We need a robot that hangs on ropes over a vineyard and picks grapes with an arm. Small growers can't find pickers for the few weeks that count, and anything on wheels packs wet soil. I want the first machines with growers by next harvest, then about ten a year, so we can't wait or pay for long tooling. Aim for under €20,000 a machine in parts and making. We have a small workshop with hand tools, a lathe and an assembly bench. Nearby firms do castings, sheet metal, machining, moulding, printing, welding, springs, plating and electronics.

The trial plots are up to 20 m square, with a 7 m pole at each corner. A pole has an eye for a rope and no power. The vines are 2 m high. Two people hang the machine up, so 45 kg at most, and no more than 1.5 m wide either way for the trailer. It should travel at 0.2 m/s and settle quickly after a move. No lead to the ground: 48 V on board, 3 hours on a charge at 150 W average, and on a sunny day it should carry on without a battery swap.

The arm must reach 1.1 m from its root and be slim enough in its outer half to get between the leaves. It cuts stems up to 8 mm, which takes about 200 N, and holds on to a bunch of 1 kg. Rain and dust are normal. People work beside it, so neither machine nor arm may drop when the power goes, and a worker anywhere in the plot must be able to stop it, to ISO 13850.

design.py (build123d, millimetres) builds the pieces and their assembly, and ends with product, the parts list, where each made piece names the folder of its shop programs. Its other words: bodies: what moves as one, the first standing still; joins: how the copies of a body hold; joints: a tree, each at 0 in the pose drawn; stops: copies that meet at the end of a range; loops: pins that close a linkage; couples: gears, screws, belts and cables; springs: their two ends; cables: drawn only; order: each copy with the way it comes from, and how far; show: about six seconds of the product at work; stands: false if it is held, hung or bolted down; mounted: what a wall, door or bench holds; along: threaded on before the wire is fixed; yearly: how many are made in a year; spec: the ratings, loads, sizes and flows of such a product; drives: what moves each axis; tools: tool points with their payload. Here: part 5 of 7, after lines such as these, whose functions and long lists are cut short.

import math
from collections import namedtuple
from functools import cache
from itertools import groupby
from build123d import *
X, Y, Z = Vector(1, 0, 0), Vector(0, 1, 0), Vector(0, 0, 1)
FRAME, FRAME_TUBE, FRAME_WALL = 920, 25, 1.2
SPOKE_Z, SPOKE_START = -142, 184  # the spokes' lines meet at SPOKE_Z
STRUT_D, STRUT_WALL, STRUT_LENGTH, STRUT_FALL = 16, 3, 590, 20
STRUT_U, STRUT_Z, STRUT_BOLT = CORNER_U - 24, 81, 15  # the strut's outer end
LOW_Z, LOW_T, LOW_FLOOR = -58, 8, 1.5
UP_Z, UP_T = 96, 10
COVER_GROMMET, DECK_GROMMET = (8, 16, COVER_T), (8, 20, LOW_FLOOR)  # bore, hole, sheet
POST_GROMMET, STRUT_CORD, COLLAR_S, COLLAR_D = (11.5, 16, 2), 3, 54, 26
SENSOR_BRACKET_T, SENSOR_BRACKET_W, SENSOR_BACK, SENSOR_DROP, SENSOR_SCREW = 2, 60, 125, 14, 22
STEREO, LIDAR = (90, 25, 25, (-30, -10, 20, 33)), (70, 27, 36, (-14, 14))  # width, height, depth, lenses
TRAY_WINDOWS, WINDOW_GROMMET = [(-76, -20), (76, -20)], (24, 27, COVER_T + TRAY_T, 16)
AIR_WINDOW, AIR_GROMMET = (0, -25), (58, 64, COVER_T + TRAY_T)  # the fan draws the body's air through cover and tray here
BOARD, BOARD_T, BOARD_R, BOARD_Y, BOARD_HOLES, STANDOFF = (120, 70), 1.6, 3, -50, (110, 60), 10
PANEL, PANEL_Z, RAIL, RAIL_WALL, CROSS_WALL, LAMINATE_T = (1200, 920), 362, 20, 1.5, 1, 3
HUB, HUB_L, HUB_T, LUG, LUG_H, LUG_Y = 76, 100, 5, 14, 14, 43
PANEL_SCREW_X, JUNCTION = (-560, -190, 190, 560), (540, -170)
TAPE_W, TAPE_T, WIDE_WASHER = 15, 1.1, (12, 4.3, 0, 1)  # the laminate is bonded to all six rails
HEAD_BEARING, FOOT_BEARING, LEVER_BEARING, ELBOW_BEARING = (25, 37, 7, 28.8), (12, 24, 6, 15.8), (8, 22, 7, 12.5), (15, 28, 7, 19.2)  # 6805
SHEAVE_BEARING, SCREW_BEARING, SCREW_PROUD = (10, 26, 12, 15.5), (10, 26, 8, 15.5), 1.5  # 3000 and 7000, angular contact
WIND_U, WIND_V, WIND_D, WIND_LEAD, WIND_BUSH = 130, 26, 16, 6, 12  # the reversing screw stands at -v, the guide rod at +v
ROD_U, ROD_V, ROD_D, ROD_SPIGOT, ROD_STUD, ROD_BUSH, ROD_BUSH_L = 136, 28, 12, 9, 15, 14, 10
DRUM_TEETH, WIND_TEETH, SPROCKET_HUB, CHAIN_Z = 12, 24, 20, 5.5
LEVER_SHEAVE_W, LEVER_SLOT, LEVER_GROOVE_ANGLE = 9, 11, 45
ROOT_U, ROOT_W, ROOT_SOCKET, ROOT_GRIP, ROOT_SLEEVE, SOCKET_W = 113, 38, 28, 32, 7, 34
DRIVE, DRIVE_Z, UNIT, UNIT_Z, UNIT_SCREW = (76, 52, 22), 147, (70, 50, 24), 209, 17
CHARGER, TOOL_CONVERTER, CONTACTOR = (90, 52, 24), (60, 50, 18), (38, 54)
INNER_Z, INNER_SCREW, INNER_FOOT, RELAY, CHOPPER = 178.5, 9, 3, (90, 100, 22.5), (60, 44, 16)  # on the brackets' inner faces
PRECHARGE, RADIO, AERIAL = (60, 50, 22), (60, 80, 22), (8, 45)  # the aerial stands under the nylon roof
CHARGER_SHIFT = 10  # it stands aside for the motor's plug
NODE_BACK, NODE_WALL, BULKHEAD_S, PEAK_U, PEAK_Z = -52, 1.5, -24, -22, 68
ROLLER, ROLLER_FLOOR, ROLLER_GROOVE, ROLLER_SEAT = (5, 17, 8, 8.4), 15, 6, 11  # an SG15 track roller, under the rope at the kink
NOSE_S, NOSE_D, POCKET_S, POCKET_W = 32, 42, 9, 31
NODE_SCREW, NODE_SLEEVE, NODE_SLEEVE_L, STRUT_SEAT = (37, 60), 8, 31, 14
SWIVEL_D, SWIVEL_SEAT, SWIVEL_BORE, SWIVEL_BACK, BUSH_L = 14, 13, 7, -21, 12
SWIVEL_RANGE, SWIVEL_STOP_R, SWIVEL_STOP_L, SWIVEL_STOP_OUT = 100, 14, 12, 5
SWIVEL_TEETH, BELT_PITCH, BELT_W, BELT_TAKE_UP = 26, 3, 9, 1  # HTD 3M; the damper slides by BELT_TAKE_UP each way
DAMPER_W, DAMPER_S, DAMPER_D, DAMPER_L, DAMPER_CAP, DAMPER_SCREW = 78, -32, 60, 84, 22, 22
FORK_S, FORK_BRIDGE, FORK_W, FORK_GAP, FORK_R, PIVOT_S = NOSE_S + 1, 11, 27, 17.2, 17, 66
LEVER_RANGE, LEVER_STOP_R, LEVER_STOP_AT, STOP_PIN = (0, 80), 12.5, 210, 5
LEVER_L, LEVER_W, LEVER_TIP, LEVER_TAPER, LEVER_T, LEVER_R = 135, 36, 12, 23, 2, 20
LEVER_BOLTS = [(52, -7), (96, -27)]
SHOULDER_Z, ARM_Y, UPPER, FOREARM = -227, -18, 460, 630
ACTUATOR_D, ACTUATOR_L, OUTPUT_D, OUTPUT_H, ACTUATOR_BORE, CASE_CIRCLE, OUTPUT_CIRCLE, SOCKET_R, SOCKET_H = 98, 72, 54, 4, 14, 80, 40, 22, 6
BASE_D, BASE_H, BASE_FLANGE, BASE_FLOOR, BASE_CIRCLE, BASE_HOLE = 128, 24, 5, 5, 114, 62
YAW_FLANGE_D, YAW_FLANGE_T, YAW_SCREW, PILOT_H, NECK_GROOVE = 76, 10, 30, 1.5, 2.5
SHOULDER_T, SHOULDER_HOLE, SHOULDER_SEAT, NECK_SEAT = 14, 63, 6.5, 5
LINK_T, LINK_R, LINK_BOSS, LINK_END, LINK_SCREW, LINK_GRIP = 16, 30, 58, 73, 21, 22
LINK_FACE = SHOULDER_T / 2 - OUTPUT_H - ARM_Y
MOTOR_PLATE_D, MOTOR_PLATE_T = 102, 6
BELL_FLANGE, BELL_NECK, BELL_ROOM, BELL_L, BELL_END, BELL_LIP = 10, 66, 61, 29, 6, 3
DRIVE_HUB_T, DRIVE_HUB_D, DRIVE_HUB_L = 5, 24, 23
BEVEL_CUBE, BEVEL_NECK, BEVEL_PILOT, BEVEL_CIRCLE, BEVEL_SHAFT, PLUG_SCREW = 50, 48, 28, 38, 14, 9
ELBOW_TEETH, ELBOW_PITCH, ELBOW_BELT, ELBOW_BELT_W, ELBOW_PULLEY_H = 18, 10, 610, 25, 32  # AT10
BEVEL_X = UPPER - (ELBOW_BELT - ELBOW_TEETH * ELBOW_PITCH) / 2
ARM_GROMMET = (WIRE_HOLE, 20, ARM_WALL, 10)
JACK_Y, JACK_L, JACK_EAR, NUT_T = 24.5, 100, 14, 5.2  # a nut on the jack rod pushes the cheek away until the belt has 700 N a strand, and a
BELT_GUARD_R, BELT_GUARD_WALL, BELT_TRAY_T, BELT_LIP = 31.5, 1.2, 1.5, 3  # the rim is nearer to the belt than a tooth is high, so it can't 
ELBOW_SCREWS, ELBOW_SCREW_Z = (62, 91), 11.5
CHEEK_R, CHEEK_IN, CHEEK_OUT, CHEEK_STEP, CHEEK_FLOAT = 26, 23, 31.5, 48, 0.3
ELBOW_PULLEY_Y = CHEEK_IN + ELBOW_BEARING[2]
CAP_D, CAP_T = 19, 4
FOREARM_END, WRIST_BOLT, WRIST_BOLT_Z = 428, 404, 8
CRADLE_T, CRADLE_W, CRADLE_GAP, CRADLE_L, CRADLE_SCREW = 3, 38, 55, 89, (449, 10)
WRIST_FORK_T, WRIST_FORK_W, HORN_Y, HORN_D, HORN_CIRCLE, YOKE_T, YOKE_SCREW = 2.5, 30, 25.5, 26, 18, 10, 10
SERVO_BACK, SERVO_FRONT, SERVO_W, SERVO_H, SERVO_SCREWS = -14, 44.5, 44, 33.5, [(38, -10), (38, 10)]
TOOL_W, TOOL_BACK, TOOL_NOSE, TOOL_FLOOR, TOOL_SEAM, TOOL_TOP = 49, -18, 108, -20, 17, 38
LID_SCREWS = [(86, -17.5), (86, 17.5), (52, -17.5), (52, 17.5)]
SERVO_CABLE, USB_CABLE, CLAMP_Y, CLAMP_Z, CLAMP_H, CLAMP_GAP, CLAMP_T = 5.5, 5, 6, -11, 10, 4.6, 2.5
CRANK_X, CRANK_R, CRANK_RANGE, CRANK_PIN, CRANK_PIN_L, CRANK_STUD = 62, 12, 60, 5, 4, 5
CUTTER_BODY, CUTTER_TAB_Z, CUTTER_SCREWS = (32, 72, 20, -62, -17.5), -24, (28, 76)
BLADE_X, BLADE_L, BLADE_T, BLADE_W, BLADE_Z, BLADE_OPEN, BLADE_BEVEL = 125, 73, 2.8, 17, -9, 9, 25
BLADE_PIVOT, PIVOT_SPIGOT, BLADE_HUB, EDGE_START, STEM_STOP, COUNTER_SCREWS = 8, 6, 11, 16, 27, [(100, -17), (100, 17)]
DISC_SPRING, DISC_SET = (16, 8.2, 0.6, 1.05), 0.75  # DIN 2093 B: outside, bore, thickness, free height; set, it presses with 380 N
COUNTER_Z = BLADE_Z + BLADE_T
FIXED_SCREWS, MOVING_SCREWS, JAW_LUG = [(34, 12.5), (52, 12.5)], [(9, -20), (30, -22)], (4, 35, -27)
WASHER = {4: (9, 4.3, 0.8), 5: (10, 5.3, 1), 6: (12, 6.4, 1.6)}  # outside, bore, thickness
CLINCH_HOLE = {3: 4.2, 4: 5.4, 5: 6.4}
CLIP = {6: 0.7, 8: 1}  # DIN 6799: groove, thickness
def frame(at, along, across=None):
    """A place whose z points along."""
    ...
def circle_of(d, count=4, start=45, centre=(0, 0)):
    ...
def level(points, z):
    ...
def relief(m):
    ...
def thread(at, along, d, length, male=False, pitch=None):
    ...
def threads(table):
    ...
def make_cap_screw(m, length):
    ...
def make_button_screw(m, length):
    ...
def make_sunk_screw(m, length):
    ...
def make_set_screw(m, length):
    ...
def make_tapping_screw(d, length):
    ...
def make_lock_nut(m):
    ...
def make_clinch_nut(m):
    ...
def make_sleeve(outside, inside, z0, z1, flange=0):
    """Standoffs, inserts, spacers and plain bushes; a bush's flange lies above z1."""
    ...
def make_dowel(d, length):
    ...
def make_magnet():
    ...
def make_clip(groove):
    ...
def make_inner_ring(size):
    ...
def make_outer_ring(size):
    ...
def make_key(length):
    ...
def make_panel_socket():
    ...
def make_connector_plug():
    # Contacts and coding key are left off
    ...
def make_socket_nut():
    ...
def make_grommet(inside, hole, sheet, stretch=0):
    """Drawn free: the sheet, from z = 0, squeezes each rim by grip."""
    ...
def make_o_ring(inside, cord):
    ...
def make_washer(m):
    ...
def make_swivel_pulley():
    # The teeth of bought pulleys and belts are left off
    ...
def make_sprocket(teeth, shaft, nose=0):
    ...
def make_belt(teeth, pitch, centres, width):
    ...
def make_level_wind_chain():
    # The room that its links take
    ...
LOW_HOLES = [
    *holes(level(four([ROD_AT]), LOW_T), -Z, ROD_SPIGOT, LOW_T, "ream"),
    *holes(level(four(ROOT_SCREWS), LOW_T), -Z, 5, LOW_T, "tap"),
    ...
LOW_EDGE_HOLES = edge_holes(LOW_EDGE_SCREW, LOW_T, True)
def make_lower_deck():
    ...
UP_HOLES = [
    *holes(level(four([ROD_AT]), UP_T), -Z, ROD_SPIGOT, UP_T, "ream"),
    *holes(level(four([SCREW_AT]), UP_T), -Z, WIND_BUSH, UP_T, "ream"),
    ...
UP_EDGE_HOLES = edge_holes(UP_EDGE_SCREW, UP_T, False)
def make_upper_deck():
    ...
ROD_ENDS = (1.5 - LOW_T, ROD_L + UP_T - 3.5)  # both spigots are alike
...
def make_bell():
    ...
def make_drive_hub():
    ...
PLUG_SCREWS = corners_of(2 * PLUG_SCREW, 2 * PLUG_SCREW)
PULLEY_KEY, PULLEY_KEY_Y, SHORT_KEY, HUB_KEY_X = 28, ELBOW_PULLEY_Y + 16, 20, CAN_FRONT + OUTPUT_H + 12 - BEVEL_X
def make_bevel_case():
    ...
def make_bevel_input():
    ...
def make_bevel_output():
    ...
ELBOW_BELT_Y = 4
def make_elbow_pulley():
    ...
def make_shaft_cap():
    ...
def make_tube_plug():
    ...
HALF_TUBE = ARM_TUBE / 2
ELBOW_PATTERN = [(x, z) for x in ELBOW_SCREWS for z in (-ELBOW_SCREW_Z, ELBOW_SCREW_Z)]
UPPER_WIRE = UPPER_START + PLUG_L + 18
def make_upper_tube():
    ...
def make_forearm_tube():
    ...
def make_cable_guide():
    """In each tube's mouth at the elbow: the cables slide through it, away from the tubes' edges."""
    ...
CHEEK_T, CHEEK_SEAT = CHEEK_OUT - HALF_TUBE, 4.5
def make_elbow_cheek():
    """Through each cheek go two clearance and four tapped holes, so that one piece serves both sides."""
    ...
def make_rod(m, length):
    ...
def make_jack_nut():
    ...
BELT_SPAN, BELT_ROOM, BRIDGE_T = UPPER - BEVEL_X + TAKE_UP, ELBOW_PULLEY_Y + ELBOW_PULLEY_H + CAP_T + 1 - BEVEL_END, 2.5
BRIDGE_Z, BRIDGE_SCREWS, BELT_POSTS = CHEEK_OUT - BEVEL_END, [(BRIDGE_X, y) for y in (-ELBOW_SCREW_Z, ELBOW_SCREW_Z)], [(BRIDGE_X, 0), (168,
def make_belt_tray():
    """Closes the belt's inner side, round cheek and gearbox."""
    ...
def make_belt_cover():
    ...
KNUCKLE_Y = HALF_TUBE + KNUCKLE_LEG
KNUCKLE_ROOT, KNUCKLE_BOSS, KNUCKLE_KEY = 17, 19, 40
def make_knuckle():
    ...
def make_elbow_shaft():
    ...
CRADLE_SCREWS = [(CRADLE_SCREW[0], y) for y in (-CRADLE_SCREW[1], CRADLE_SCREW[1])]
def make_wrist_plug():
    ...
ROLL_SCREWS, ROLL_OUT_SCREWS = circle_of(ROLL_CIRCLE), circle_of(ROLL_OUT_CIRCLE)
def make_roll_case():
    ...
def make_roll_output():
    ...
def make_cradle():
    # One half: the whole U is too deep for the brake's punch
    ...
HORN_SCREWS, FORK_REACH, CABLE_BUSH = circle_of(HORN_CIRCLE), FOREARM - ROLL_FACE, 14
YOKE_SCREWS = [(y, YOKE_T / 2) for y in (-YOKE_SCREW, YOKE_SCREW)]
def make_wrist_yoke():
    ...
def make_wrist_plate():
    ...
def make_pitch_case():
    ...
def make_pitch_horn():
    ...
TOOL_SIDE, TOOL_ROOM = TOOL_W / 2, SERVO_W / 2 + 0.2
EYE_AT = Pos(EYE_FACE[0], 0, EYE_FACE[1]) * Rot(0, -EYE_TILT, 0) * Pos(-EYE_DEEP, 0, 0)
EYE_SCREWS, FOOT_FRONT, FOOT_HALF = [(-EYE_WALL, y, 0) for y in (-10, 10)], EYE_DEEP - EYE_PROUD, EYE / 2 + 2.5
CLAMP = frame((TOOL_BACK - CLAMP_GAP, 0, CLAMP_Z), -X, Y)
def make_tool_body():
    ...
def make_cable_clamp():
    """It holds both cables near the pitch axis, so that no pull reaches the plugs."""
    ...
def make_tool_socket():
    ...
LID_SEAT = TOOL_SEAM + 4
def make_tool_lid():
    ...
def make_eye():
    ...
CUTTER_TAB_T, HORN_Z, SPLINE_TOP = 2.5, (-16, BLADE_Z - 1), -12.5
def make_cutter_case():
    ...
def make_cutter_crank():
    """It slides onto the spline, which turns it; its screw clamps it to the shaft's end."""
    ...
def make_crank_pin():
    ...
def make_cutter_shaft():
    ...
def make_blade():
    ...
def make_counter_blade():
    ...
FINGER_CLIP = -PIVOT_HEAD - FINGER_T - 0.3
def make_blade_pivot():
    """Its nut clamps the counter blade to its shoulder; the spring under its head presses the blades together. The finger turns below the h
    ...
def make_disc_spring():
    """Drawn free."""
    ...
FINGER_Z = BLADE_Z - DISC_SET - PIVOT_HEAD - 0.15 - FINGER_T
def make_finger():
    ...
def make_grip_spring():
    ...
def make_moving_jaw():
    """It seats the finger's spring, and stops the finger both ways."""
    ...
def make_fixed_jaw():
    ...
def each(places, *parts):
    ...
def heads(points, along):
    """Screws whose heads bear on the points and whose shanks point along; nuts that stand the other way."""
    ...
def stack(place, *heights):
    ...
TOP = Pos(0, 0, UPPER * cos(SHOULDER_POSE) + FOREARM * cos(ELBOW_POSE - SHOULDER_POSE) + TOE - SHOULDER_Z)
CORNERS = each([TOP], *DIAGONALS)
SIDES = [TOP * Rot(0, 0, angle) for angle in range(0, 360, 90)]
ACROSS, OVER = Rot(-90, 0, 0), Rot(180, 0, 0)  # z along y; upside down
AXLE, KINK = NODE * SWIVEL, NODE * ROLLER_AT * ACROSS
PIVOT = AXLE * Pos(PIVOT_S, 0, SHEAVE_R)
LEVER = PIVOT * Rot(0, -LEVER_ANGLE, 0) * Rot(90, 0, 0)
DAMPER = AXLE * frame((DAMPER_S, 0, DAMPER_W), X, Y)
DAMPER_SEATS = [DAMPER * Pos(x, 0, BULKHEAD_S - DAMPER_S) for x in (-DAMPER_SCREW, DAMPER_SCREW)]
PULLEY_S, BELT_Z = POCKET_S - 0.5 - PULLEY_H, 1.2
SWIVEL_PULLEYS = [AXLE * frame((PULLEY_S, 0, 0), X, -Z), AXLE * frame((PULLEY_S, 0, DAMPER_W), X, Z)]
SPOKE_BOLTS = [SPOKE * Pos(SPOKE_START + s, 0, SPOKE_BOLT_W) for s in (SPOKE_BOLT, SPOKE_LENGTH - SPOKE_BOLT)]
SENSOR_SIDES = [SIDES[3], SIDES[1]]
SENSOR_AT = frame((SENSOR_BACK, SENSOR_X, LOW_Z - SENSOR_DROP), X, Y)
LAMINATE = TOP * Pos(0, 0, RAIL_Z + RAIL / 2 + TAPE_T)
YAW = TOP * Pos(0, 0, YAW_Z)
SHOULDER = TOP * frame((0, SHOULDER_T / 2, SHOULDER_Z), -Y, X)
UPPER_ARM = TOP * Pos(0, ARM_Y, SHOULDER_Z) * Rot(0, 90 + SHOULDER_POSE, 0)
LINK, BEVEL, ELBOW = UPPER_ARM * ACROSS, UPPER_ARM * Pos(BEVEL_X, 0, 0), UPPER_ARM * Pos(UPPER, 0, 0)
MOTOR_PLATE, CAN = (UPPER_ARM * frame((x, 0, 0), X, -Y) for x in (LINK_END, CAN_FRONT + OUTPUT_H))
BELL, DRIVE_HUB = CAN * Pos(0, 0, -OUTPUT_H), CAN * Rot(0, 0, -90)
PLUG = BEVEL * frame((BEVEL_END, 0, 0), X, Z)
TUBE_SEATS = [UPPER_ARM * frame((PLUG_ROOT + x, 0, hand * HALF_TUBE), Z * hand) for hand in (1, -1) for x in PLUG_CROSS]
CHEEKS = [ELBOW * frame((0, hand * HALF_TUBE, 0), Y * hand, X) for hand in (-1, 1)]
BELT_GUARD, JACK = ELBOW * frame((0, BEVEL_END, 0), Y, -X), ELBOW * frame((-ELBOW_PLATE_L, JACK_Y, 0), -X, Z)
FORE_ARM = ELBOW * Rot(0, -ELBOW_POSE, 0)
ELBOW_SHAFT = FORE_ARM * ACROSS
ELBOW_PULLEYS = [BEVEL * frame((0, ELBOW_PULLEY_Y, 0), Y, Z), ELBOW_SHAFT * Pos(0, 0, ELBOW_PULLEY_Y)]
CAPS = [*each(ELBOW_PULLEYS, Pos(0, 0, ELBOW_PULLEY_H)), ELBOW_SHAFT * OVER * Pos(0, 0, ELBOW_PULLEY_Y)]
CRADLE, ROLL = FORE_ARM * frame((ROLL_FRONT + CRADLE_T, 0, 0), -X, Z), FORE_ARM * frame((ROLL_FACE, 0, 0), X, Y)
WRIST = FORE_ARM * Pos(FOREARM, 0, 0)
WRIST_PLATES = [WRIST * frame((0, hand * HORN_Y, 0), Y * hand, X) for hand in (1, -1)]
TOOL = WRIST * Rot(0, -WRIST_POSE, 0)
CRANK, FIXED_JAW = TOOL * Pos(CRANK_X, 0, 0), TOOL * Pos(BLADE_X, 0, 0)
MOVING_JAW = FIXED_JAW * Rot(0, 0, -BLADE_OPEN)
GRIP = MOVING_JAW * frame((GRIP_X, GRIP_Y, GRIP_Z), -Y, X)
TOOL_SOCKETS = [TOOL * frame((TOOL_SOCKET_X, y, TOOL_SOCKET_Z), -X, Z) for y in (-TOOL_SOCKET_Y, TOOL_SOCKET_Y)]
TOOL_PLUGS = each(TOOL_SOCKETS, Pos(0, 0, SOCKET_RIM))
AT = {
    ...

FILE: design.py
    "Sensor screw": each(each(SENSOR_SIDES, SENSOR_AT), *heads([(x, 0, -SENSOR_BRACKET_T) for x in (-SENSOR_SCREW, SENSOR_SCREW)], Z)),
    "Long rail": [TOP * Pos(0, y, RAIL_Z) for y in (-RAIL_Y, RAIL_Y)],
    "Cross rail": each(SIDES[::2], Pos(CROSS_X, 0, RAIL_Z) * Rot(0, 0, 90)),
    "Middle rail": each(SIDES[::2], Pos(MIDDLE_X, 0, RAIL_Z) * Rot(0, 0, 90)),
    "Rail screw": each(SIDES[::2], *heads([(HUB / 2 + RAIL_WALL, y, RAIL_Z) for y in LUG_SCREWS], -X)),
    "Rail cap": each(SIDES[::2], *[frame((PANEL[0] / 2, y, RAIL_Z), X, Y) for y in (-RAIL_Y, RAIL_Y)]),
    "Panel hub": stack(TOP, PANEL_Z),
    "Hub screw": each([TOP], *heads(level(POSTS, PANEL_Z + HUB_T), -Z)),
    "Panel tape": stack(LAMINATE, -TAPE_T),
    "Laminate": [LAMINATE],
    "Solar cells": stack(LAMINATE, LAMINATE_T),
    "Junction box": [LAMINATE * Pos(hand * JUNCTION[0], JUNCTION[1], 0) for hand in (1, -1)],
    "Panel washer": each([LAMINATE], *heads(level(PANEL_SCREWS, LAMINATE_T), -Z)),
    "Panel screw": each([LAMINATE], *heads(level(PANEL_SCREWS, LAMINATE_T + WIDE_WASHER[3]), -Z)),
    "Frame tube": each(SIDES, Pos(FRAME / 2, 0, 0) * Rot(0, 0, 90)),
    "Spoke": each(CORNERS, SPOKE * Pos(SPOKE_START, 0, 0)),
    "Spoke bolt": each(CORNERS, *each(SPOKE_BOLTS, frame((0, SOCKET_W / 2, 0), Y))),
    "Spoke nut": each(CORNERS, *each(SPOKE_BOLTS, frame((0, -SOCKET_W / 2, 0), -Y))),
    "Strut": each(CORNERS, STRUT_TOP),
    "Strut bolt": each(CORNERS, STRUT * frame((-STRUT_BOLT, STRUT_SEAT, 0), Y)),
    "Strut nut": each(CORNERS, STRUT * frame((-STRUT_BOLT, -STRUT_SEAT, 0), -Y)),
    "Node": each(CORNERS, NODE),
    "Node cover": each(CORNERS, NODE),
    "Node cover screw": each(CORNERS, *each([AXLE], *heads([(BULKHEAD_S - 5, v, w) for v, w in NODE_SCREWS], X))),
    "Load plate": each(CORNERS, NODE * Pos(0, 0, PLATE_Z)),
    "Node sleeve": each(CORNERS, *[NODE * Pos(u, v, 0) for u, v in TUBE_BOLTS]),
    "Frame washer": each(CORNERS, *each([NODE], *heads(level(TUBE_BOLTS, NODE_BOLT_SEAT), Z))),
    "Frame bolt": each(CORNERS, *each([NODE], *heads(level(TUBE_BOLTS, NODE_BOLT_SEAT - WASHER[6][2]), Z))),
    "Swivel bush": each(CORNERS, *[AXLE * frame((s, 0, 0), X) for s in (-POCKET_S, NOSE_S)]),
    "Roller": each(CORNERS, KINK * Pos(0, 0, -ROLLER[2] / 2)),
    "Roller bolt": each(CORNERS, KINK * Pos(0, 0, ROLLER_SEAT)),
    "Roller nut": each(CORNERS, KINK * OVER * Pos(0, 0, ROLLER_SEAT)),
    "Swivel shaft": each(CORNERS, AXLE * frame((FORK_S, 0, 0), X)),
    "Swivel fork": each(CORNERS, AXLE * Pos(FORK_S, 0, 0)),
    "Swivel stop pin": each(CORNERS, AXLE * frame((FORK_S - SWIVEL_STOP_OUT, 0, -SWIVEL_STOP_R), X)),
    "Lever stop pin": each(CORNERS, *[AXLE * frame((FORK_S + FORK_STOP[0], hand * FORK_W / 2, FORK_STOP[1]), Y * -hand) for hand in (1, -1)]),
    "Swivel pulley": each(CORNERS, *SWIVEL_PULLEYS),
    "Damper belt": each(CORNERS, AXLE * frame((PULLEY_S + BELT_Z, 0, 0), X, Z)),
    "Damper": each(CORNERS, DAMPER),
    "Damper washer": each(CORNERS, *DAMPER_SEATS),
    "Damper screw": each(CORNERS, *each(DAMPER_SEATS, Pos(0, 0, WASHER[4][2]))),
    "Lever plate": each(CORNERS, *stack(LEVER, -LEVER_SLOT / 2 - LEVER_T, LEVER_SLOT / 2)),
    "Lever core": each(CORNERS, LEVER),
    "Lever bush": each(CORNERS, *each([LEVER * OVER, LEVER], Pos(0, 0, LEVER_SLOT / 2))),
    "Lever bolt": each(CORNERS, *each([LEVER], *heads(level(LEVER_BOLTS, LEVER_SLOT / 2 + LEVER_T), -Z))),
    "Lever nut": each(CORNERS, *each([LEVER], *heads(level(LEVER_BOLTS, -LEVER_SLOT / 2 - LEVER_T), Z))),
    "Lever pin": each(CORNERS, PIVOT * ACROSS),
    "Pin clip": each(CORNERS, PIVOT * ACROSS * Pos(0, 0, -FORK_W / 2 - 0.95)),
    "Lever sheave": each(CORNERS, LEVER),
    "Lever bearing": each(CORNERS, LEVER * Pos(0, 0, -LEVER_BEARING[2] / 2)),
    "Arm base": stack(TOP, LOW_Z),
    "Base screw": each([TOP], *heads(level(circle_of(BASE_CIRCLE), LOW_Z - BASE_FLANGE), Z)),
    "Actuator case": [YAW * OVER, SHOULDER * Pos(0, 0, OUTPUT_H) * Rot(0, 0, 90)],
    "Actuator output": [YAW * OVER, LINK * Pos(0, 0, LINK_FACE) * OVER],
    "Elbow actuator": [CAN],
    "Yaw case screw": each([TOP], *heads(level(CASE_SCREWS, LOW_Z - BASE_H + BASE_FLOOR), -Z)),
    "Yaw flange": [YAW],
    "Yaw flange screw": each([YAW], *heads(level(OUTPUT_SCREWS, -YAW_FLANGE_T), Z)),
    "Neck screw with thread lock": each([YAW], *heads(level(YAW_SCREWS, PILOT_H - NECK_SEAT), -Z)),
    "Shoulder plate": [SHOULDER],
    "Shoulder case screw": each([SHOULDER], *heads(level(CASE_SCREWS, SHOULDER_T - SHOULDER_SEAT), -Z)),
    "Shoulder link": [LINK],
    "Link screw": each([LINK], *heads(level(OUTPUT_SCREWS, LINK_FACE - LINK_GRIP), Z)),
    "Motor plate": [MOTOR_PLATE],
    "Motor plate screw": each([MOTOR_PLATE], *heads([(0, y, MOTOR_PLATE_T) for y in (-LINK_SCREW, LINK_SCREW)], -Z)),
    "Can screw": each([MOTOR_PLATE], *heads(level(CASE_SCREWS, 0), Z)),
    "Drive hub": [DRIVE_HUB],
    "Drive hub screw": each([DRIVE_HUB], *heads(level(OUTPUT_SCREWS, DRIVE_HUB_T), -Z)),
    "Bell": [BELL],
    "Bell screw": each([BELL], *heads(level(CASE_SCREWS, BELL_FLANGE - BELL_SEAT), -Z)),
    "Bevel screw": each([BELL], *heads(level(BEVEL_SCREWS, BELL_L - BELL_END), Z)),
    "Bevel": [BEVEL],
    "Short key": [BEVEL * frame((HUB_KEY_X, 0, BEVEL_SHAFT / 2 - 3), Z, X)],
    "Pulley key": each(ELBOW_PULLEYS, frame((BEVEL_SHAFT / 2 - 3, 0, PULLEY_KEY_Y - ELBOW_PULLEY_Y), X, Z)),
    "Elbow pulley": ELBOW_PULLEYS,
    "Elbow belt": [BEVEL * frame((0, ELBOW_PULLEY_Y + ELBOW_BELT_Y, 0), Y, X)],
    "Shaft cap": CAPS,
    "Cap screw": each(CAPS, Pos(0, 0, CAP_T)),
    "Tube plug": [PLUG],
    "Plug screw": each([PLUG], *heads(level(PLUG_SCREWS, 13), -Z)),
    "Upper tube": [UPPER_ARM],
    "Arm grommet": [UPPER_ARM * Pos(UPPER_WIRE, 0, -HALF_TUBE)],
    "Upper tube washer": TUBE_SEATS,
    "Upper tube screw": each(TUBE_SEATS, Pos(0, 0, WASHER[5][2])),
    "Jack rod": [PLUG * Pos(0, -JACK_Y, JACK_L + 0.5)],
    "Jack washer": [JACK],
    "Jack nut": stack(JACK, WASHER[6][2], WASHER[6][2] + NUT_T),
    "Belt tray": [BELT_GUARD],
    "Belt tray screw": each([BELT_GUARD], *heads(level(BRIDGE_SCREWS, BRIDGE_Z + BRIDGE_T), -Z)),
    "Belt cover": [BELT_GUARD],
    "Belt cover screw": each([BELT_GUARD], *heads(level(BELT_POSTS, BELT_ROOM + BELT_GUARD_WALL), -Z)),
    "Elbow cheek": CHEEKS,
    "Cheek screw": each(CHEEKS, *heads([(-x, ELBOW_SCREW_Z, CHEEK_T - CHEEK_SEAT) for x in ELBOW_SCREWS], -Z)),
    "Elbow bearing": each(CHEEKS, Pos(0, 0, CHEEK_IN - HALF_TUBE)),
    "Elbow shaft": [ELBOW_SHAFT],
    "Knuckle key": [ELBOW_SHAFT * frame((ELBOW_BEARING[0] / 2 - 3, 0, 0), X, Z)],
    "Knuckle": [FORE_ARM * ACROSS],
    "Knuckle screw": each([FORE_ARM * ACROSS], *heads(level(ELBOW_PATTERN, -KNUCKLE_Y), Z)),
    "Forearm tube": [FORE_ARM],
    "Cable guide": [ELBOW * Rot(0, 0, 180), FORE_ARM],
    "Wrist plug": [FORE_ARM],
    "Wrist bolt": [FORE_ARM * frame((WRIST_BOLT, -HALF_TUBE, WRIST_BOLT_Z), -Y)],
    "Wrist nut": [FORE_ARM * frame((WRIST_BOLT, HALF_TUBE, WRIST_BOLT_Z), Y)],
    "Cradle": [CRADLE, CRADLE * Rot(0, 0, 180)],
    "Cradle screw": [FORE_ARM * frame((x, y, hand * (CRADLE_GAP / 2 + CRADLE_T)), Z * hand) for hand in (1, -1) for x, y in CRADLE_SCREWS],
    "Roll": [ROLL],
    "Roll case screw": each([CRADLE], *heads(level(ROLL_SCREWS, 0), Z)),
    "Wrist yoke": [ROLL],
    "Cable bush": stack(ROLL, YOKE_T),
    "Yoke screw": each([ROLL], *heads(level(ROLL_OUT_SCREWS, YOKE_T), -Z)),
    "Wrist plate": WRIST_PLATES,
    "Wrist plate screw": each(WRIST_PLATES, *heads([(x - FORK_REACH, y, WRIST_FORK_T) for y, x in YOKE_SCREWS], -Z)),
    "Pitch servo horn": [WRIST],
    "Horn screw": each(WRIST_PLATES, *heads(level(HORN_SCREWS, WRIST_FORK_T), -Z)),
    "Tool": [TOOL],
    "Pitch servo screw": [TOOL * frame((x, hand * TOOL_SIDE, z), Y * hand) for hand in (1, -1) for x, z in SERVO_SCREWS],
    "Lid screw": each([TOOL], *heads(level(LID_SCREWS, LID_SEAT), -Z)),
    "Depth camera": [TOOL * EYE_AT],
    "Camera screw": each([TOOL * EYE_AT], *heads(EYE_SCREWS, X)),
    "Tool socket": TOOL_SOCKETS[:1],
    "Tool plug": TOOL_PLUGS[:1],
    "Camera socket": TOOL_SOCKETS[1:],
    "Camera plug": TOOL_PLUGS[1:],
    "Cable clamp": [TOOL * CLAMP],
    "Clamp screw": stack(TOOL * CLAMP, CLAMP_T),
    "Cutter servo screw": each([TOOL], *heads([(x, 0, CUTTER_TAB_Z + CUTTER_TAB_T) for x in CUTTER_SCREWS], -Z)),
    "Cutter servo shaft": [CRANK],
    "Cutter crank": [CRANK],
    "Crank screw": stack(CRANK, HORN_Z[1]),
    "Crank pin": [TOOL * Pos(CRANK_X + CRANK_R, 0, HORN_Z[1])],
    "Blade": stack(MOVING_JAW, BLADE_Z),
    "Counter blade": stack(FIXED_JAW, COUNTER_Z),
    "Counter blade bolt": each([TOOL], *heads(level(COUNTER_SCREWS, COUNTER_Z + BLADE_T), -Z)),
    "Counter blade nut": each([TOOL], *heads(level(COUNTER_SCREWS, TOOL_FLOOR), Z)),
    "Blade pivot": stack(FIXED_JAW, BLADE_Z - DISC_SET),
    "Disc spring": stack(FIXED_JAW * OVER, -BLADE_Z),
    "Pivot nut": stack(FIXED_JAW, COUNTER_Z + BLADE_T),
    "Moving jaw": [MOVING_JAW],
    "Fixed jaw": [FIXED_JAW],
    "Jaw screw": each([MOVING_JAW], *heads(level(MOVING_SCREWS, COUNTER_Z), -Z)) + each([FIXED_JAW], *heads(level(FIXED_SCREWS, COUNTER_Z + BLADE_T), -Z)),
    "Finger": stack(MOVING_JAW, FINGER_Z),
    "Finger clip": stack(FIXED_JAW * Rot(0, 0, 90), BLADE_Z - DISC_SET + FINGER_CLIP - CLIP[6]),
    "Grip spring": [GRIP],
}
for unit, names in {
    "Gearmotor": ["Winch gearbox", "Winch output", "Winch rotor", "Winch motor", "Winch brake", "Motor encoder"],
    "Stop": ["Stop box", "Stop button"],
    "Solar switch": ["Solar switch box", "Solar switch knob"],
    "Elbow actuator": ["Elbow actuator case", "Elbow actuator output"],
    "Fan": ["Fan frame", "Fan rotor"],
    "Damper": ["Damper case", "Damper rotor", "Damper cap"],
    "Roller": ["Roller inner", "Roller outer"],
    "Bevel": ["Bevel gearbox case", "Bevel gearbox input", "Bevel gearbox output"],
    "Roll": ["Roll actuator case", "Roll actuator output"],
    "Tool": ["Tool body", "Tool lid", "Pitch servo case", "Cutter servo case"],
    **{f"{name} bearing": [f"{name} bearing inner", f"{name} bearing outer"] for name in ("Foot", "Head", "Screw", "Sheave", "Lever", "Elbow")},
}.items():
    AT.update(dict.fromkeys(names, AT.pop(unit)))

if __name__ == "__main__":
    assembly = Compound(children=[
        *[at * make_lower_deck() for at in AT["Lower deck"]],  # Lower deck
        *[at * make_grommet(*DECK_GROMMET) for at in AT["Deck grommet"]],  # Deck grommet
        *[at * make_upper_deck() for at in AT["Upper deck"]],  # Upper deck
        *[at * make_guide_rod() for at in AT["Guide rod"]],  # Guide rod
        *[at * make_lock_nut(8) for at in AT["Rod nut"]],  # Rod nut
        *[at * make_drum_foot() for at in AT["Drum foot"]],  # Drum foot
        *[at * make_drum_barrel() for at in AT["Drum barrel"]],  # Drum barrel
        *[at * make_drum_head() for at in AT["Drum head"]],  # Drum head
        *[at * make_drum_hub() for at in AT["Drum hub"]],  # Drum hub
        *[at * make_drum_guard() for at in AT["Drum guard"]],  # Drum guard
        *[at * make_pressure_leaf() for at in AT["Pressure leaf"]],  # Pressure leaf
        *[at * make_duct() for at in AT["Duct"]],  # Duct
        *[at * make_rope_winding() for at in AT["Rope winding"]],  # Rope winding
        *[at * make_cap_screw(5, 100) for at in AT["Tie screw"]],  # Tie screw
        *[at * make_magnet() for at in AT["Encoder magnet"]],  # Encoder magnet
        *[at * make_inner_ring(FOOT_BEARING) for at in AT["Foot bearing inner"]],  # Foot bearing inner
        *[at * make_outer_ring(FOOT_BEARING) for at in AT["Foot bearing outer"]],  # Foot bearing outer
        *[at * make_inner_ring(HEAD_BEARING) for at in AT["Head bearing inner"]],  # Head bearing inner
        *[at * make_outer_ring(HEAD_BEARING) for at in AT["Head bearing outer"]],  # Head bearing outer
        *[at * make_winch_gearbox() for at in AT["Winch gearbox"]],  # Winch gearbox
        *[at * make_winch_output() for at in AT["Winch output"]],  # Winch output
        *[at * make_winch_rotor() for at in AT["Winch rotor"]],  # Winch rotor
        *[at * make_winch_motor() for at in AT["Winch motor"]],  # Winch motor
        *[at * make_winch_brake() for at in AT["Winch brake"]],  # Winch brake
        *[at * make_motor_encoder() for at in AT["Motor encoder"]],  # Motor encoder
        *[at * make_key(WINCH_KEY_L) for at in AT["Winch key"]],  # Winch key
        *[at * make_cap_screw(5, 16) for at in AT["Gearmotor screw"]],  # Gearmotor screw
        *[at * make_drum_encoder() for at in AT["Drum encoder"]],  # Drum encoder
        *[at * make_cap_screw(3, 10) for at in AT["Encoder screw"]],  # Encoder screw
        *[at * make_sprocket(DRUM_TEETH, FOOT_BEARING[0]) for at in AT["Drum sprocket"]],  # Drum sprocket
        *[at * make_sprocket(WIND_TEETH, SCREW_BEARING[0], SCREW_PROUD) for at in AT["Level wind sprocket"]],  # Level wind sprocket
        *[at * make_level_wind_chain() for at in AT["Level wind chain"]],  # Level wind chain
        *[at * make_set_screw(3, 5) for at in AT["Hub set screw"]],  # Hub set screw
        *[at * make_reversing_screw() for at in AT["Reversing screw"]],  # Reversing screw
        *[at * make_reversing_nut() for at in AT["Reversing nut"]],  # Reversing nut
        *[at * make_inner_ring(SCREW_BEARING) for at in AT["Screw bearing inner"]],  # Screw bearing inner
        *[at * make_outer_ring(SCREW_BEARING) for at in AT["Screw bearing outer"]],  # Screw bearing outer
        *[at * make_sleeve(WIND_BUSH, SCREW_BEARING[0] + 0.02, 1 - UP_T, 0, 18) for at in AT["Screw bush"]],  # Screw bush
        *[at * make_carriage() for at in AT["Carriage"]],  # Carriage
        *[at * make_sleeve(ROD_BUSH, ROD_D + 0.06, 0, ROD_BUSH_L) for at in AT["Rod bush"]],  # Rod bush
        *[at * make_set_screw(4, 8) for at in AT["Carriage set screw"]],  # Carriage set screw
        *[at * make_carriage_pin() for at in AT["Carriage pin"]],  # Carriage pin
        *[at * make_set_screw(3, 8) for at in AT["Pin set screw"]],  # Pin set screw
        *[at * make_sheave() for at in AT["Sheave"]],  # Sheave
        *[at * make_inner_ring(SHEAVE_BEARING) for at in AT["Sheave bearing inner"]],  # Sheave bearing inner
        *[at * make_outer_ring(SHEAVE_BEARING) for at in AT["Sheave bearing outer"]],  # Sheave bearing outer
        *[at * make_sheave_spacer() for at in AT["Sheave spacer"]],  # Sheave spacer
        *[at * make_spoke_root() for at in AT["Spoke root"]],  # Spoke root
        *[at * make_sleeve(ROOT_SLEEVE, 5.3, -ROOT_GRIP, 0) for at in AT["Root sleeve"]],  # Root sleeve
        *[at * make_washer(5) for at in AT["Root washer"]],  # Root washer
        *[at * make_cap_screw(5, 40) for at in AT["Root screw"]],  # Root screw
        *[at * make_load_pin() for at in AT["Load pin"]],  # Load pin
        *[at * make_clip(LOAD_CLIP) for at in AT["Load pin clip"]],  # Load pin clip
        *[at * make_drive_bracket() for at in AT["Drive bracket"]],  # Drive bracket
        *[at * make_cap_screw(4, 12) for at in AT["Bracket screw"]],  # Bracket screw
        *[at * make_unit(DRIVE, 7) for at in AT["Servo drive"]],  # Servo drive
        *[at * make_contactor() for at in AT["Contactor"]],  # Contactor
        *[at * make_unit(CHARGER, 9, CHARGER_SHIFT) for at in AT["Solar charger"]],  # Solar charger
        *[at * make_unit(TOOL_CONVERTER, 5) for at in AT["Tool converter"]],  # Tool converter

        *[at * make_inner_unit(CHOPPER) for at in AT["Brake chopper"]],  # Brake chopper
        *[at * make_unit(UNIT, 7) for at in AT["Converter"]],  # Converter
        *[at * make_inner_unit(RELAY) for at in AT["Stop relay"]],  # Stop relay
        *[at * make_inner_unit(PRECHARGE) for at in AT["Precharge unit"]],  # Precharge unit
        *[at * make_radio_stop() for at in AT["Radio stop"]],  # Radio stop
        *[at * make_tool_terminals() for at in AT["Tool terminals"]],  # Tool terminals
        *[at * make_button_screw(3, 8) for at in AT["Terminal screw"]],  # Terminal screw
        *[at * make_button_screw(4, 8) for at in AT["Inner unit screw"]],  # Inner unit screw
        *[at * make_button_screw(4, 8) for at in AT["Unit screw"]],  # Unit screw
        *[at * make_pillar() for at in AT["Pillar"]],  # Pillar
        *[at * make_post() for at in AT["Post"]],  # Post
        *[at * make_set_screw(6, POST_STUD) for at in AT["Post stud"]],  # Post stud
        *[at * make_crown() for at in AT["Crown"]],  # Crown
        *[at * make_sleeve(5, 4, -6, 0) for at in AT["Crown insert"]],  # Crown insert
        *[at * make_roof() for at in AT["Roof"]],  # Roof
        *[at * make_roof_seal() for at in AT["Roof seal"]],  # Roof seal
        *[at * make_grommet(*POST_GROMMET) for at in AT["Post grommet"]],  # Post grommet
        *[at * make_o_ring(STRUT_D, STRUT_CORD) for at in AT["Strut seal"]],  # Strut seal
        *[at * make_cap_screw(4, 40) for at in AT["Roof screw"]],  # Roof screw
        *[at * make_panel_socket() for at in AT["Panel socket"]],  # Panel socket
        *[at * make_connector_plug() for at in AT["Panel plug"]],  # Panel plug
        *[at * make_socket_nut() for at in AT["Socket nut"]],  # Socket nut
        *[at * make_front_cover() for at in AT["Front cover"]],  # Front cover
        *[at * make_rear_cover() for at in AT["Rear cover"]],  # Rear cover
        *[at * make_power_panel() for at in AT["Power panel"]],  # Power panel
        *[at * make_button_screw(4, 8) for at in AT["Power panel screw"]],  # Power panel screw
        *[at * make_seam_strip() for at in AT["Seam strip"]],  # Seam strip
        *[at * make_button_screw(4, 8) for at in AT["Cover screw"]],  # Cover screw
        *[at * make_grommet(*COVER_GROMMET) for at in AT["Grommet"]],  # Grommet
        *[at * make_battery() for at in AT["Battery"]],  # Battery
        *[at * make_clinch_nut(5) for at in AT["Battery nut"]],  # Battery nut
        *[at * make_button_screw(5, 10) for at in AT["Battery screw"]],  # Battery screw
        *[at * make_stop_box() for at in AT["Stop box"]],  # Stop box
        *[at * make_stop_button() for at in AT["Stop button"]],  # Stop button
        *[at * make_clinch_nut(4) for at in AT["Stop nut"]],  # Stop nut
        *[at * make_button_screw(4, 8) for at in AT["Stop screw"]],  # Stop screw
        *[at * make_fuse_box() for at in AT["Fuse box"]],  # Fuse box
        *[at * make_stop_box() for at in AT["Solar switch box"]],  # Solar switch box
        *[at * make_switch_knob() for at in AT["Solar switch knob"]],  # Solar switch knob
        *[at * make_resistor() for at in AT["Brake resistor"]],  # Brake resistor
        *[at * make_inlet_filter() for at in AT["Inlet filter"]],  # Inlet filter
        *[at * make_clinch_nut(4) for at in AT["Rear nut"]],  # Rear nut
        *[at * make_button_screw(4, 8) for at in AT["Rear screw"]],  # Rear screw
        *[at * make_tray() for at in AT["Tray"]],  # Tray
        *[at * make_clinch_nut(4) for at in AT["Tray nut"]],  # Tray nut
        *[at * make_button_screw(4, 8) for at in AT["Tray screw"]],  # Tray screw
        *[at * make_grommet(*WINDOW_GROMMET) for at in AT["Window grommet"]],  # Window grommet
        *[at * make_grommet(*AIR_GROMMET) for at in AT["Air grommet"]],  # Air grommet
        *[at * make_hood_seal() for at in AT["Hood seal"]],  # Hood seal
        *[at * make_sleeve(CLINCH_HOLE[3], 3, 0, STANDOFF) for at in AT["Board standoff"]],  # Board standoff
        *[at * make_sleeve(HOOD_STANDOFF_D, 4, 0, HOOD_STANDOFF) for at in AT["Hood standoff"]],  # Hood standoff
        *[at * make_board() for at in AT["Control board"]],  # Control board
        *[at * make_computer() for at in AT["Computer"]],  # Computer
        *[at * make_button_screw(3, 8) for at in AT["Board screw"]],  # Board screw
        *[at * make_hood() for at in AT["Hood"]],  # Hood
        *[at * make_cap_screw(4, 12) for at in AT["Hood screw"]],  # Hood screw
        *[at * make_fan_frame() for at in AT["Fan frame"]],  # Fan frame
        *[at * make_fan_rotor() for at in AT["Fan rotor"]],  # Fan rotor
        *[at * make_filter() for at in AT["Dust filter"]],  # Dust filter
        *[at * make_grille() for at in AT["Grille"]],  # Grille
        *[at * make_button_screw(4, 40) for at in AT["Fan screw"]],  # Fan screw
        *[at * make_lock_nut(4) for at in AT["Fan nut"]],  # Fan nut
        *[at * make_lamp_strip() for at in AT["Lamp strip"]],  # Lamp strip
        *[at * make_lamp_lens() for at in AT["Lamp lens"]],  # Lamp lens
        *[at * make_tapping_screw(2.9, 9.5) for at in AT["Lamp screw"]],  # Lamp screw
        *[at * make_belly() for at in AT["Belly"]],  # Belly
        *[at * make_cap_screw(4, 12) for at in AT["Belly screw"]],  # Belly screw
        *[at * make_sensor_bracket() for at in AT["Sensor bracket"]],  # Sensor bracket
        *[at * make_button_screw(4, 8) for at in AT["Sensor bracket screw"]],  # Sensor bracket screw
        *[at * make_sensor(*STEREO) for at in AT["Stereo camera"]],  # Stereo camera
        *[at * make_sensor(*LIDAR) for at in AT["Lidar"]],  # Lidar
        *[at * make_button_screw(3, 6) for at in AT["Sensor screw"]],  # Sensor screw
        *[at * make_long_rail() for at in AT["Long rail"]],  # Long rail
        *[at * make_cross_rail() for at in AT["Cross rail"]],  # Cross rail
        *[at * make_middle_rail() for at in AT["Middle rail"]],  # Middle rail
        *[at * make_cap_screw(6, 12) for at in AT["Rail screw"]],  # Rail screw
        *[at * make_rail_cap() for at in AT["Rail cap"]],  # Rail cap
        *[at * make_panel_hub() for at in AT["Panel hub"]],  # Panel hub
        *[at * make_cap_screw(6, 12) for at in AT["Hub screw"]],  # Hub screw
        *[at * make_panel_tape() for at in AT["Panel tape"]],  # Panel tape
        *[at * make_laminate() for at in AT["Laminate"]],  # Laminate
        *[at * make_cells() for at in AT["Solar cells"]],  # Solar cells
        *[at * make_junction_box() for at in AT["Junction box"]],  # Junction box
        *[at * make_sleeve(*WIDE_WASHER) for at in AT["Panel washer"]],  # Panel washer
        *[at * make_tapping_screw(4.2, 13) for at in AT["Panel screw"]],  # Panel screw
        *[at * make_frame_tube() for at in AT["Frame tube"]],  # Frame tube
        *[at * make_spoke() for at in AT["Spoke"]],  # Spoke
        *[at * make_cap_screw(4, 40) for at in AT["Spoke bolt"]],  # Spoke bolt
        *[at * make_lock_nut(4) for at in AT["Spoke nut"]],  # Spoke nut
        *[at * make_strut() for at in AT["Strut"]],  # Strut
        *[at * make_cap_screw(5, 35) for at in AT["Strut bolt"]],  # Strut bolt
        *[at * make_lock_nut(5) for at in AT["Strut nut"]],  # Strut nut
        *[at * make_node() for at in AT["Node"]],  # Node
        *[at * make_node_cover() for at in AT["Node cover"]],  # Node cover
        *[at * make_tapping_screw(3.5, 16) for at in AT["Node cover screw"]],  # Node cover screw
        *[at * make_load_plate() for at in AT["Load plate"]],  # Load plate
        *[at * make_sleeve(NODE_SLEEVE, 6.3, NODE_BOLT_SEAT, PLATE_Z - FRAME_WALL) for at in AT["Node sleeve"]],  # Node sleeve
        *[at * make_washer(6) for at in AT["Frame washer"]],  # Frame washer
        *[at * make_cap_screw(6, 40) for at in AT["Frame bolt"]],  # Frame bolt
        *[at * make_sleeve(BUSH_D, SWIVEL_D + 0.04, 1 - BUSH_L, 0, 22) for at in AT["Swivel bush"]],  # Swivel bush
        *[at * make_inner_ring(ROLLER) for at in AT["Roller inner"]],  # Roller inner
        *[at * make_roller_outer() for at in AT["Roller outer"]],  # Roller outer
        *[at * make_cap_screw(5, 30) for at in AT["Roller bolt"]],  # Roller bolt
        *[at * make_lock_nut(5) for at in AT["Roller nut"]],  # Roller nut
        *[at * make_swivel_shaft() for at in AT["Swivel shaft"]],  # Swivel shaft
        *[at * make_swivel_fork() for at in AT["Swivel fork"]],  # Swivel fork
        *[at * make_dowel(STOP_PIN, SWIVEL_STOP_L) for at in AT["Swivel stop pin"]],  # Swivel stop pin
        *[at * make_dowel(STOP_PIN, 8) for at in AT["Lever stop pin"]],  # Lever stop pin
        *[at * make_swivel_pulley() for at in AT["Swivel pulley"]],  # Swivel pulley
        *[at * make_belt(SWIVEL_TEETH, BELT_PITCH, DAMPER_W, BELT_W) for at in AT["Damper belt"]],  # Damper belt
        *[at * make_damper_case() for at in AT["Damper case"]],  # Damper case
        *[at * make_damper_rotor() for at in AT["Damper rotor"]],  # Damper rotor
        *[at * make_damper_cap() for at in AT["Damper cap"]],  # Damper cap
        *[at * make_washer(4) for at in AT["Damper washer"]],  # Damper washer
        *[at * make_cap_screw(4, 16) for at in AT["Damper screw"]],  # Damper screw
        *[at * make_lever_plate() for at in AT["Lever plate"]],  # Lever plate
        *[at * make_lever_core() for at in AT["Lever core"]],  # Lever core
        *[at * make_lever_bush() for at in AT["Lever bush"]],  # Lever bush
        *[at * make_button_screw(4, 25) for at in AT["Lever bolt"]],  # Lever bolt
        *[at * make_lock_nut(4) for at in AT["Lever nut"]],  # Lever nut
        *[at * make_lever_pin() for at in AT["Lever pin"]],  # Lever pin
        *[at * make_clip(6) for at in AT["Pin clip"]],  # Pin clip
        *[at * make_lever_sheave() for at in AT["Lever sheave"]],  # Lever sheave
        *[at * make_inner_ring(LEVER_BEARING) for at in AT["Lever bearing inner"]],  # Lever bearing inner
        *[at * make_outer_ring(LEVER_BEARING) for at in AT["Lever bearing outer"]],  # Lever bearing outer
        *[at * make_arm_base() for at in AT["Arm base"]],  # Arm base
        *[at * make_cap_screw(6, 12) for at in AT["Base screw"]],  # Base screw
        *[at * make_actuator_case(ACTUATOR_L) for at in AT["Actuator case"]],  # Actuator case
        *[at * make_actuator_output(ACTUATOR_L) for at in AT["Actuator output"]],  # Actuator output
        *[at * make_actuator_case(ACTUATOR_L) for at in AT["Elbow actuator case"]],  # Elbow actuator case
        *[at * make_actuator_output(ACTUATOR_L) for at in AT["Elbow actuator output"]],  # Elbow actuator output
        *[at * make_cap_screw(6, 16) for at in AT["Yaw case screw"]],  # Yaw case screw
        *[at * make_yaw_flange() for at in AT["Yaw flange"]],  # Yaw flange
        *[at * make_cap_screw(6, 20) for at in AT["Yaw flange screw"]],  # Yaw flange screw
        *[at * make_button_screw(6, 20) for at in AT["Neck screw with thread lock"]],  # Neck screw with thread lock
        *[at * make_shoulder_plate() for at in AT["Shoulder plate"]],  # Shoulder plate
        *[at * make_cap_screw(6, 16) for at in AT["Shoulder case screw"]],  # Shoulder case screw
        *[at * make_shoulder_link() for at in AT["Shoulder link"]],  # Shoulder link
        *[at * make_cap_screw(6, 30) for at in AT["Link screw"]],  # Link screw
        *[at * make_motor_plate() for at in AT["Motor plate"]],  # Motor plate
        *[at * make_sunk_screw(6, 20) for at in AT["Motor plate screw"]],  # Motor plate screw
        *[at * make_cap_screw(6, 16) for at in AT["Can screw"]],  # Can screw
        *[at * make_drive_hub() for at in AT["Drive hub"]],  # Drive hub
        *[at * make_sunk_screw(6, 16) for at in AT["Drive hub screw"]],  # Drive hub screw
        *[at * make_bell() for at in AT["Bell"]],  # Bell
        *[at * make_cap_screw(6, 16) for at in AT["Bell screw"]],  # Bell screw
        *[at * make_cap_screw(5, 16) for at in AT["Bevel screw"]],  # Bevel screw
        *[at * make_bevel_case() for at in AT["Bevel gearbox case"]],  # Bevel gearbox case
        *[at * make_bevel_input() for at in AT["Bevel gearbox input"]],  # Bevel gearbox input
        *[at * make_bevel_output() for at in AT["Bevel gearbox output"]],  # Bevel gearbox output
        *[at * make_key(SHORT_KEY) for at in AT["Short key"]],  # Short key
        *[at * make_key(PULLEY_KEY) for at in AT["Pulley key"]],  # Pulley key
        *[at * make_elbow_pulley() for at in AT["Elbow pulley"]],  # Elbow pulley
        *[at * make_belt(ELBOW_TEETH, ELBOW_PITCH, UPPER - BEVEL_X, ELBOW_BELT_W) for at in AT["Elbow belt"]],  # Elbow belt
        *[at * make_shaft_cap() for at in AT["Shaft cap"]],  # Shaft cap
        *[at * make_sunk_screw(5, 12) for at in AT["Cap screw"]],  # Cap screw
        *[at * make_tube_plug() for at in AT["Tube plug"]],  # Tube plug
        *[at * make_cap_screw(5, 20) for at in AT["Plug screw"]],  # Plug screw
        *[at * make_upper_tube() for at in AT["Upper tube"]],  # Upper tube
        *[at * make_grommet(*ARM_GROMMET) for at in AT["Arm grommet"]],  # Arm grommet
        *[at * make_washer(5) for at in AT["Upper tube washer"]],  # Upper tube washer
        *[at * make_button_screw(5, 12) for at in AT["Upper tube screw"]],  # Upper tube screw
        *[at * make_rod(6, JACK_L) for at in AT["Jack rod"]],  # Jack rod
        *[at * make_washer(6) for at in AT["Jack washer"]],  # Jack washer
        *[at * make_jack_nut() for at in AT["Jack nut"]],  # Jack nut
        *[at * make_belt_tray() for at in AT["Belt tray"]],  # Belt tray
        *[at * make_button_screw(4, 10) for at in AT["Belt tray screw"]],  # Belt tray screw
        *[at * make_belt_cover() for at in AT["Belt cover"]],  # Belt cover
        *[at * make_tapping_screw(2.9, 9.5) for at in AT["Belt cover screw"]],  # Belt cover screw
        *[at * make_elbow_cheek() for at in AT["Elbow cheek"]],  # Elbow cheek
        *[at * make_cap_screw(4, 55) for at in AT["Cheek screw"]],  # Cheek screw
        *[at * make_inner_ring(ELBOW_BEARING) for at in AT["Elbow bearing inner"]],  # Elbow bearing inner
        *[at * make_outer_ring(ELBOW_BEARING) for at in AT["Elbow bearing outer"]],  # Elbow bearing outer
        *[at * make_elbow_shaft() for at in AT["Elbow shaft"]],  # Elbow shaft
        *[at * make_key(KNUCKLE_KEY) for at in AT["Knuckle key"]],  # Knuckle key
        *[at * make_knuckle() for at in AT["Knuckle"]],  # Knuckle
        *[at * make_sunk_screw(4, 45) for at in AT["Knuckle screw"]],  # Knuckle screw
        *[at * make_forearm_tube() for at in AT["Forearm tube"]],  # Forearm tube
        *[at * make_cable_guide() for at in AT["Cable guide"]],  # Cable guide
        *[at * make_wrist_plug() for at in AT["Wrist plug"]],  # Wrist plug
        *[at * make_button_screw(4, 45) for at in AT["Wrist bolt"]],  # Wrist bolt
        *[at * make_lock_nut(4) for at in AT["Wrist nut"]],  # Wrist nut
        *[at * make_cradle() for at in AT["Cradle"]],  # Cradle
        *[at * make_tapping_screw(4.2, 13) for at in AT["Cradle screw"]],  # Cradle screw
        *[at * make_roll_case() for at in AT["Roll actuator case"]],  # Roll actuator case
        *[at * make_roll_output() for at in AT["Roll actuator output"]],  # Roll actuator output
        *[at * make_sunk_screw(3, 8) for at in AT["Roll case screw"]],  # Roll case screw
        *[at * make_wrist_yoke() for at in AT["Wrist yoke"]],  # Wrist yoke
        *[at * make_sleeve(CABLE_BUSH, 11, 1 - YOKE_T, 0, 17) for at in AT["Cable bush"]],  # Cable bush
        *[at * make_cap_screw(3, 16) for at in AT["Yoke screw"]],  # Yoke screw
        *[at * make_wrist_plate() for at in AT["Wrist plate"]],  # Wrist plate
        *[at * make_button_screw(3, 8) for at in AT["Wrist plate screw"]],  # Wrist plate screw
        *[at * make_pitch_horn() for at in AT["Pitch servo horn"]],  # Pitch servo horn
        *[at * make_button_screw(2.5, 6) for at in AT["Horn screw"]],  # Horn screw
        *[at * make_tool_body() for at in AT["Tool body"]],  # Tool body
        *[at * make_tool_lid() for at in AT["Tool lid"]],  # Tool lid
        *[at * make_pitch_case() for at in AT["Pitch servo case"]],  # Pitch servo case
        *[at * make_cutter_case() for at in AT["Cutter servo case"]],  # Cutter servo case
        *[at * make_button_screw(2.5, 6) for at in AT["Pitch servo screw"]],  # Pitch servo screw
        *[at * make_tapping_screw(2.9, 13) for at in AT["Lid screw"]],  # Lid screw
        *[at * make_eye() for at in AT["Depth camera"]],  # Depth camera
        *[at * make_button_screw(3, 8) for at in AT["Camera screw"]],  # Camera screw
        *[at * make_tool_socket() for at in AT["Tool socket"]],  # Tool socket
        *[at * make_connector_plug() for at in AT["Tool plug"]],  # Tool plug
        *[at * make_tool_socket() for at in AT["Camera socket"]],  # Camera socket
        *[at * make_connector_plug() for at in AT["Camera plug"]],  # Camera plug
        *[at * make_cable_clamp() for at in AT["Cable clamp"]],  # Cable clamp
        *[at * make_tapping_screw(2.9, 9.5) for at in AT["Clamp screw"]],  # Clamp screw
        *[at * make_tapping_screw(2.9, 9.5) for at in AT["Cutter servo screw"]],  # Cutter servo screw
        *[at * make_cutter_shaft() for at in AT["Cutter servo shaft"]],  # Cutter servo shaft
        *[at * make_cutter_crank() for at in AT["Cutter crank"]],  # Cutter crank
        *[at * make_sunk_screw(3, 8) for at in AT["Crank screw"]],  # Crank screw
        *[at * make_crank_pin() for at in AT["Crank pin"]],  # Crank pin
        *[at * make_blade() for at in AT["Blade"]],  # Blade
        *[at * make_counter_blade() for at in AT["Counter blade"]],  # Counter blade
        *[at * make_button_screw(4, 25) for at in AT["Counter blade bolt"]],  # Counter blade bolt
        *[at * make_lock_nut(4) for at in AT["Counter blade nut"]],  # Counter blade nut
        *[at * make_blade_pivot() for at in AT["Blade pivot"]],  # Blade pivot
        *[at * make_disc_spring() for at in AT["Disc spring"]],  # Disc spring
        *[at * make_lock_nut(6) for at in AT["Pivot nut"]],  # Pivot nut
        *[at * make_moving_jaw() for at in AT["Moving jaw"]],  # Moving jaw
        *[at * make_fixed_jaw() for at in AT["Fixed jaw"]],  # Fixed jaw
        *[at * make_tapping_screw(2.9, 9.5) for at in AT["Jaw screw"]],  # Jaw screw
        *[at * make_finger() for at in AT["Finger"]],  # Finger
        *[at * make_clip(6) for at in AT["Finger clip"]],  # Finger clip
        *[at * make_grip_spring() for at in AT["Grip spring"]],  # Grip spring
    ])


# ---------------------------------------------------------------- Pieces

AL, EXTRUDED, SHEET = "aluminium 6061-T6", "aluminium 6063-T6", "aluminium 5052-H32"
STAINLESS, BLADE_STEEL, HUB_STEEL, POM = "stainless steel 303", "stainless steel 420", "alloy steel 42CrMo4", "acetal (POM)"
BARE, BLACK = "aluminium", "#17181a paint"
BLACK_ANODISED, GREY_ANODISED, BLUE_ANODISED = (f"{colour} anodised aluminium" for colour in ("#17181a", "#7f8c9c", "#3f78b5"))


def made(material, finish, tapped=()):
    return {"material": material, "finish": finish, **({"threads": list(tapped)} if tapped else {})}


def bought(name, grams, finish, material, tapped=()):
    return {"bought": name, "grams": grams, "finish": finish, "material": material, **({"threads": threads(tapped)} if tapped else {})}


def stud_thread(m, root, tip):
    s = math.copysign(1, tip - root)
    start = root + s * relief(m)
    return thread((0, 0, start), Z * s, m, abs(tip - start), True)


MADE = {
    "Lower deck": made(AL, BARE, threads(LOW_HOLES + LOW_EDGE_HOLES)),
    "Upper deck": made(AL, BARE, threads(UP_HOLES + UP_EDGE_HOLES)),
    "Guide rod": made(AL, "#5a5c58 hard anodised aluminium", [stud_thread(8, end, end + s * ROD_STUD) for end, s in zip(ROD_ENDS, (-1, 1))]),
    "Drum foot": made(AL, BARE),
    "Drum barrel": made(AL, BARE),
    "Drum head": made(AL, BARE, threads(HEAD_HOLES)),
    "Drum hub": made(HUB_STEEL, "zinc steel"),
    "Drum guard": made("PA12", "#1d1e20 plastic"),
    "Pressure leaf": {**made("stainless spring steel 301", "stainless steel"), "flexible": True},
    "Duct": made("PA12", "#1d1e20 plastic"),
    "Carriage": made(AL, BARE, threads(CARRIAGE_CROSS)),
    "Sheave": made(AL, BARE),
    "Sheave spacer": made(STAINLESS, "stainless steel"),
    "Spoke root": made("PA12", "#1d1e20 plastic"),
    "Drive bracket": made(SHEET, BARE),
    "Pillar": made(AL, BARE, [stud_thread(8, 0, -PILLAR_STUD), *threads(PILLAR_HOLES)]),
    "Post": made(AL, BLACK_ANODISED, threads(POST_HOLES)),
    "Crown": made("PA12", "#1d1e20 plastic"),
    "Roof": made("PA12", "#17181a plastic"),
    "Front cover": made(SHEET, BLACK),
    "Rear cover": made(SHEET, BLACK),
    "Power panel": made(SHEET, BLACK),
    "Tray": made(SHEET, BARE),
    "Control board": made("FR4", "green"),
    "Hood": made("PA12", "#17181a plastic"),
    "Grille": made(SHEET, BARE),
    "Belly": made("PA12", "#17181a plastic"),
    "Sensor bracket": made(SHEET, BLACK_ANODISED),
    "Long rail": made(EXTRUDED, BARE),
    "Cross rail": made(EXTRUDED, BARE),
    "Middle rail": made(EXTRUDED, BARE),
    "Panel hub": made(AL, BARE, threads(LUG_HOLES)),
    "Frame tube": made(EXTRUDED, BARE),
    "Spoke": made(EXTRUDED, BARE),
    "Strut": made(EXTRUDED, BARE),
    "Node": made("PA12", "#55595f plastic"),
    "Node cover": made("PA12", "#a4a8ae plastic"),
    "Load plate": made(AL, BARE, threads(PLATE_HOLES)),
    "Swivel shaft": made(STAINLESS, "stainless steel"),
    "Swivel fork": made(AL, BARE),
    "Lever plate": made(AL, BLUE_ANODISED),
    "Lever core": made("PA12", "#35669c plastic"),
    "Lever bush": made(POM, "black plastic"),
    "Lever pin": made(STAINLESS, "stainless steel"),
    "Lever sheave": made(AL, BARE),
    "Arm base": made(AL, BARE),
    "Yaw flange": made(AL, BLACK_ANODISED),
    "Shoulder plate": made(AL, BLACK_ANODISED, threads(NECK_HOLES)),
    "Shoulder link": made(AL, BLACK_ANODISED, threads(LINK_END_HOLES)),
    "Motor plate": made(AL, BARE),
    "Drive hub": made(HUB_STEEL, "zinc steel"),
    "Bell": made(AL, BARE),
    "Shaft cap": made(AL, BARE),
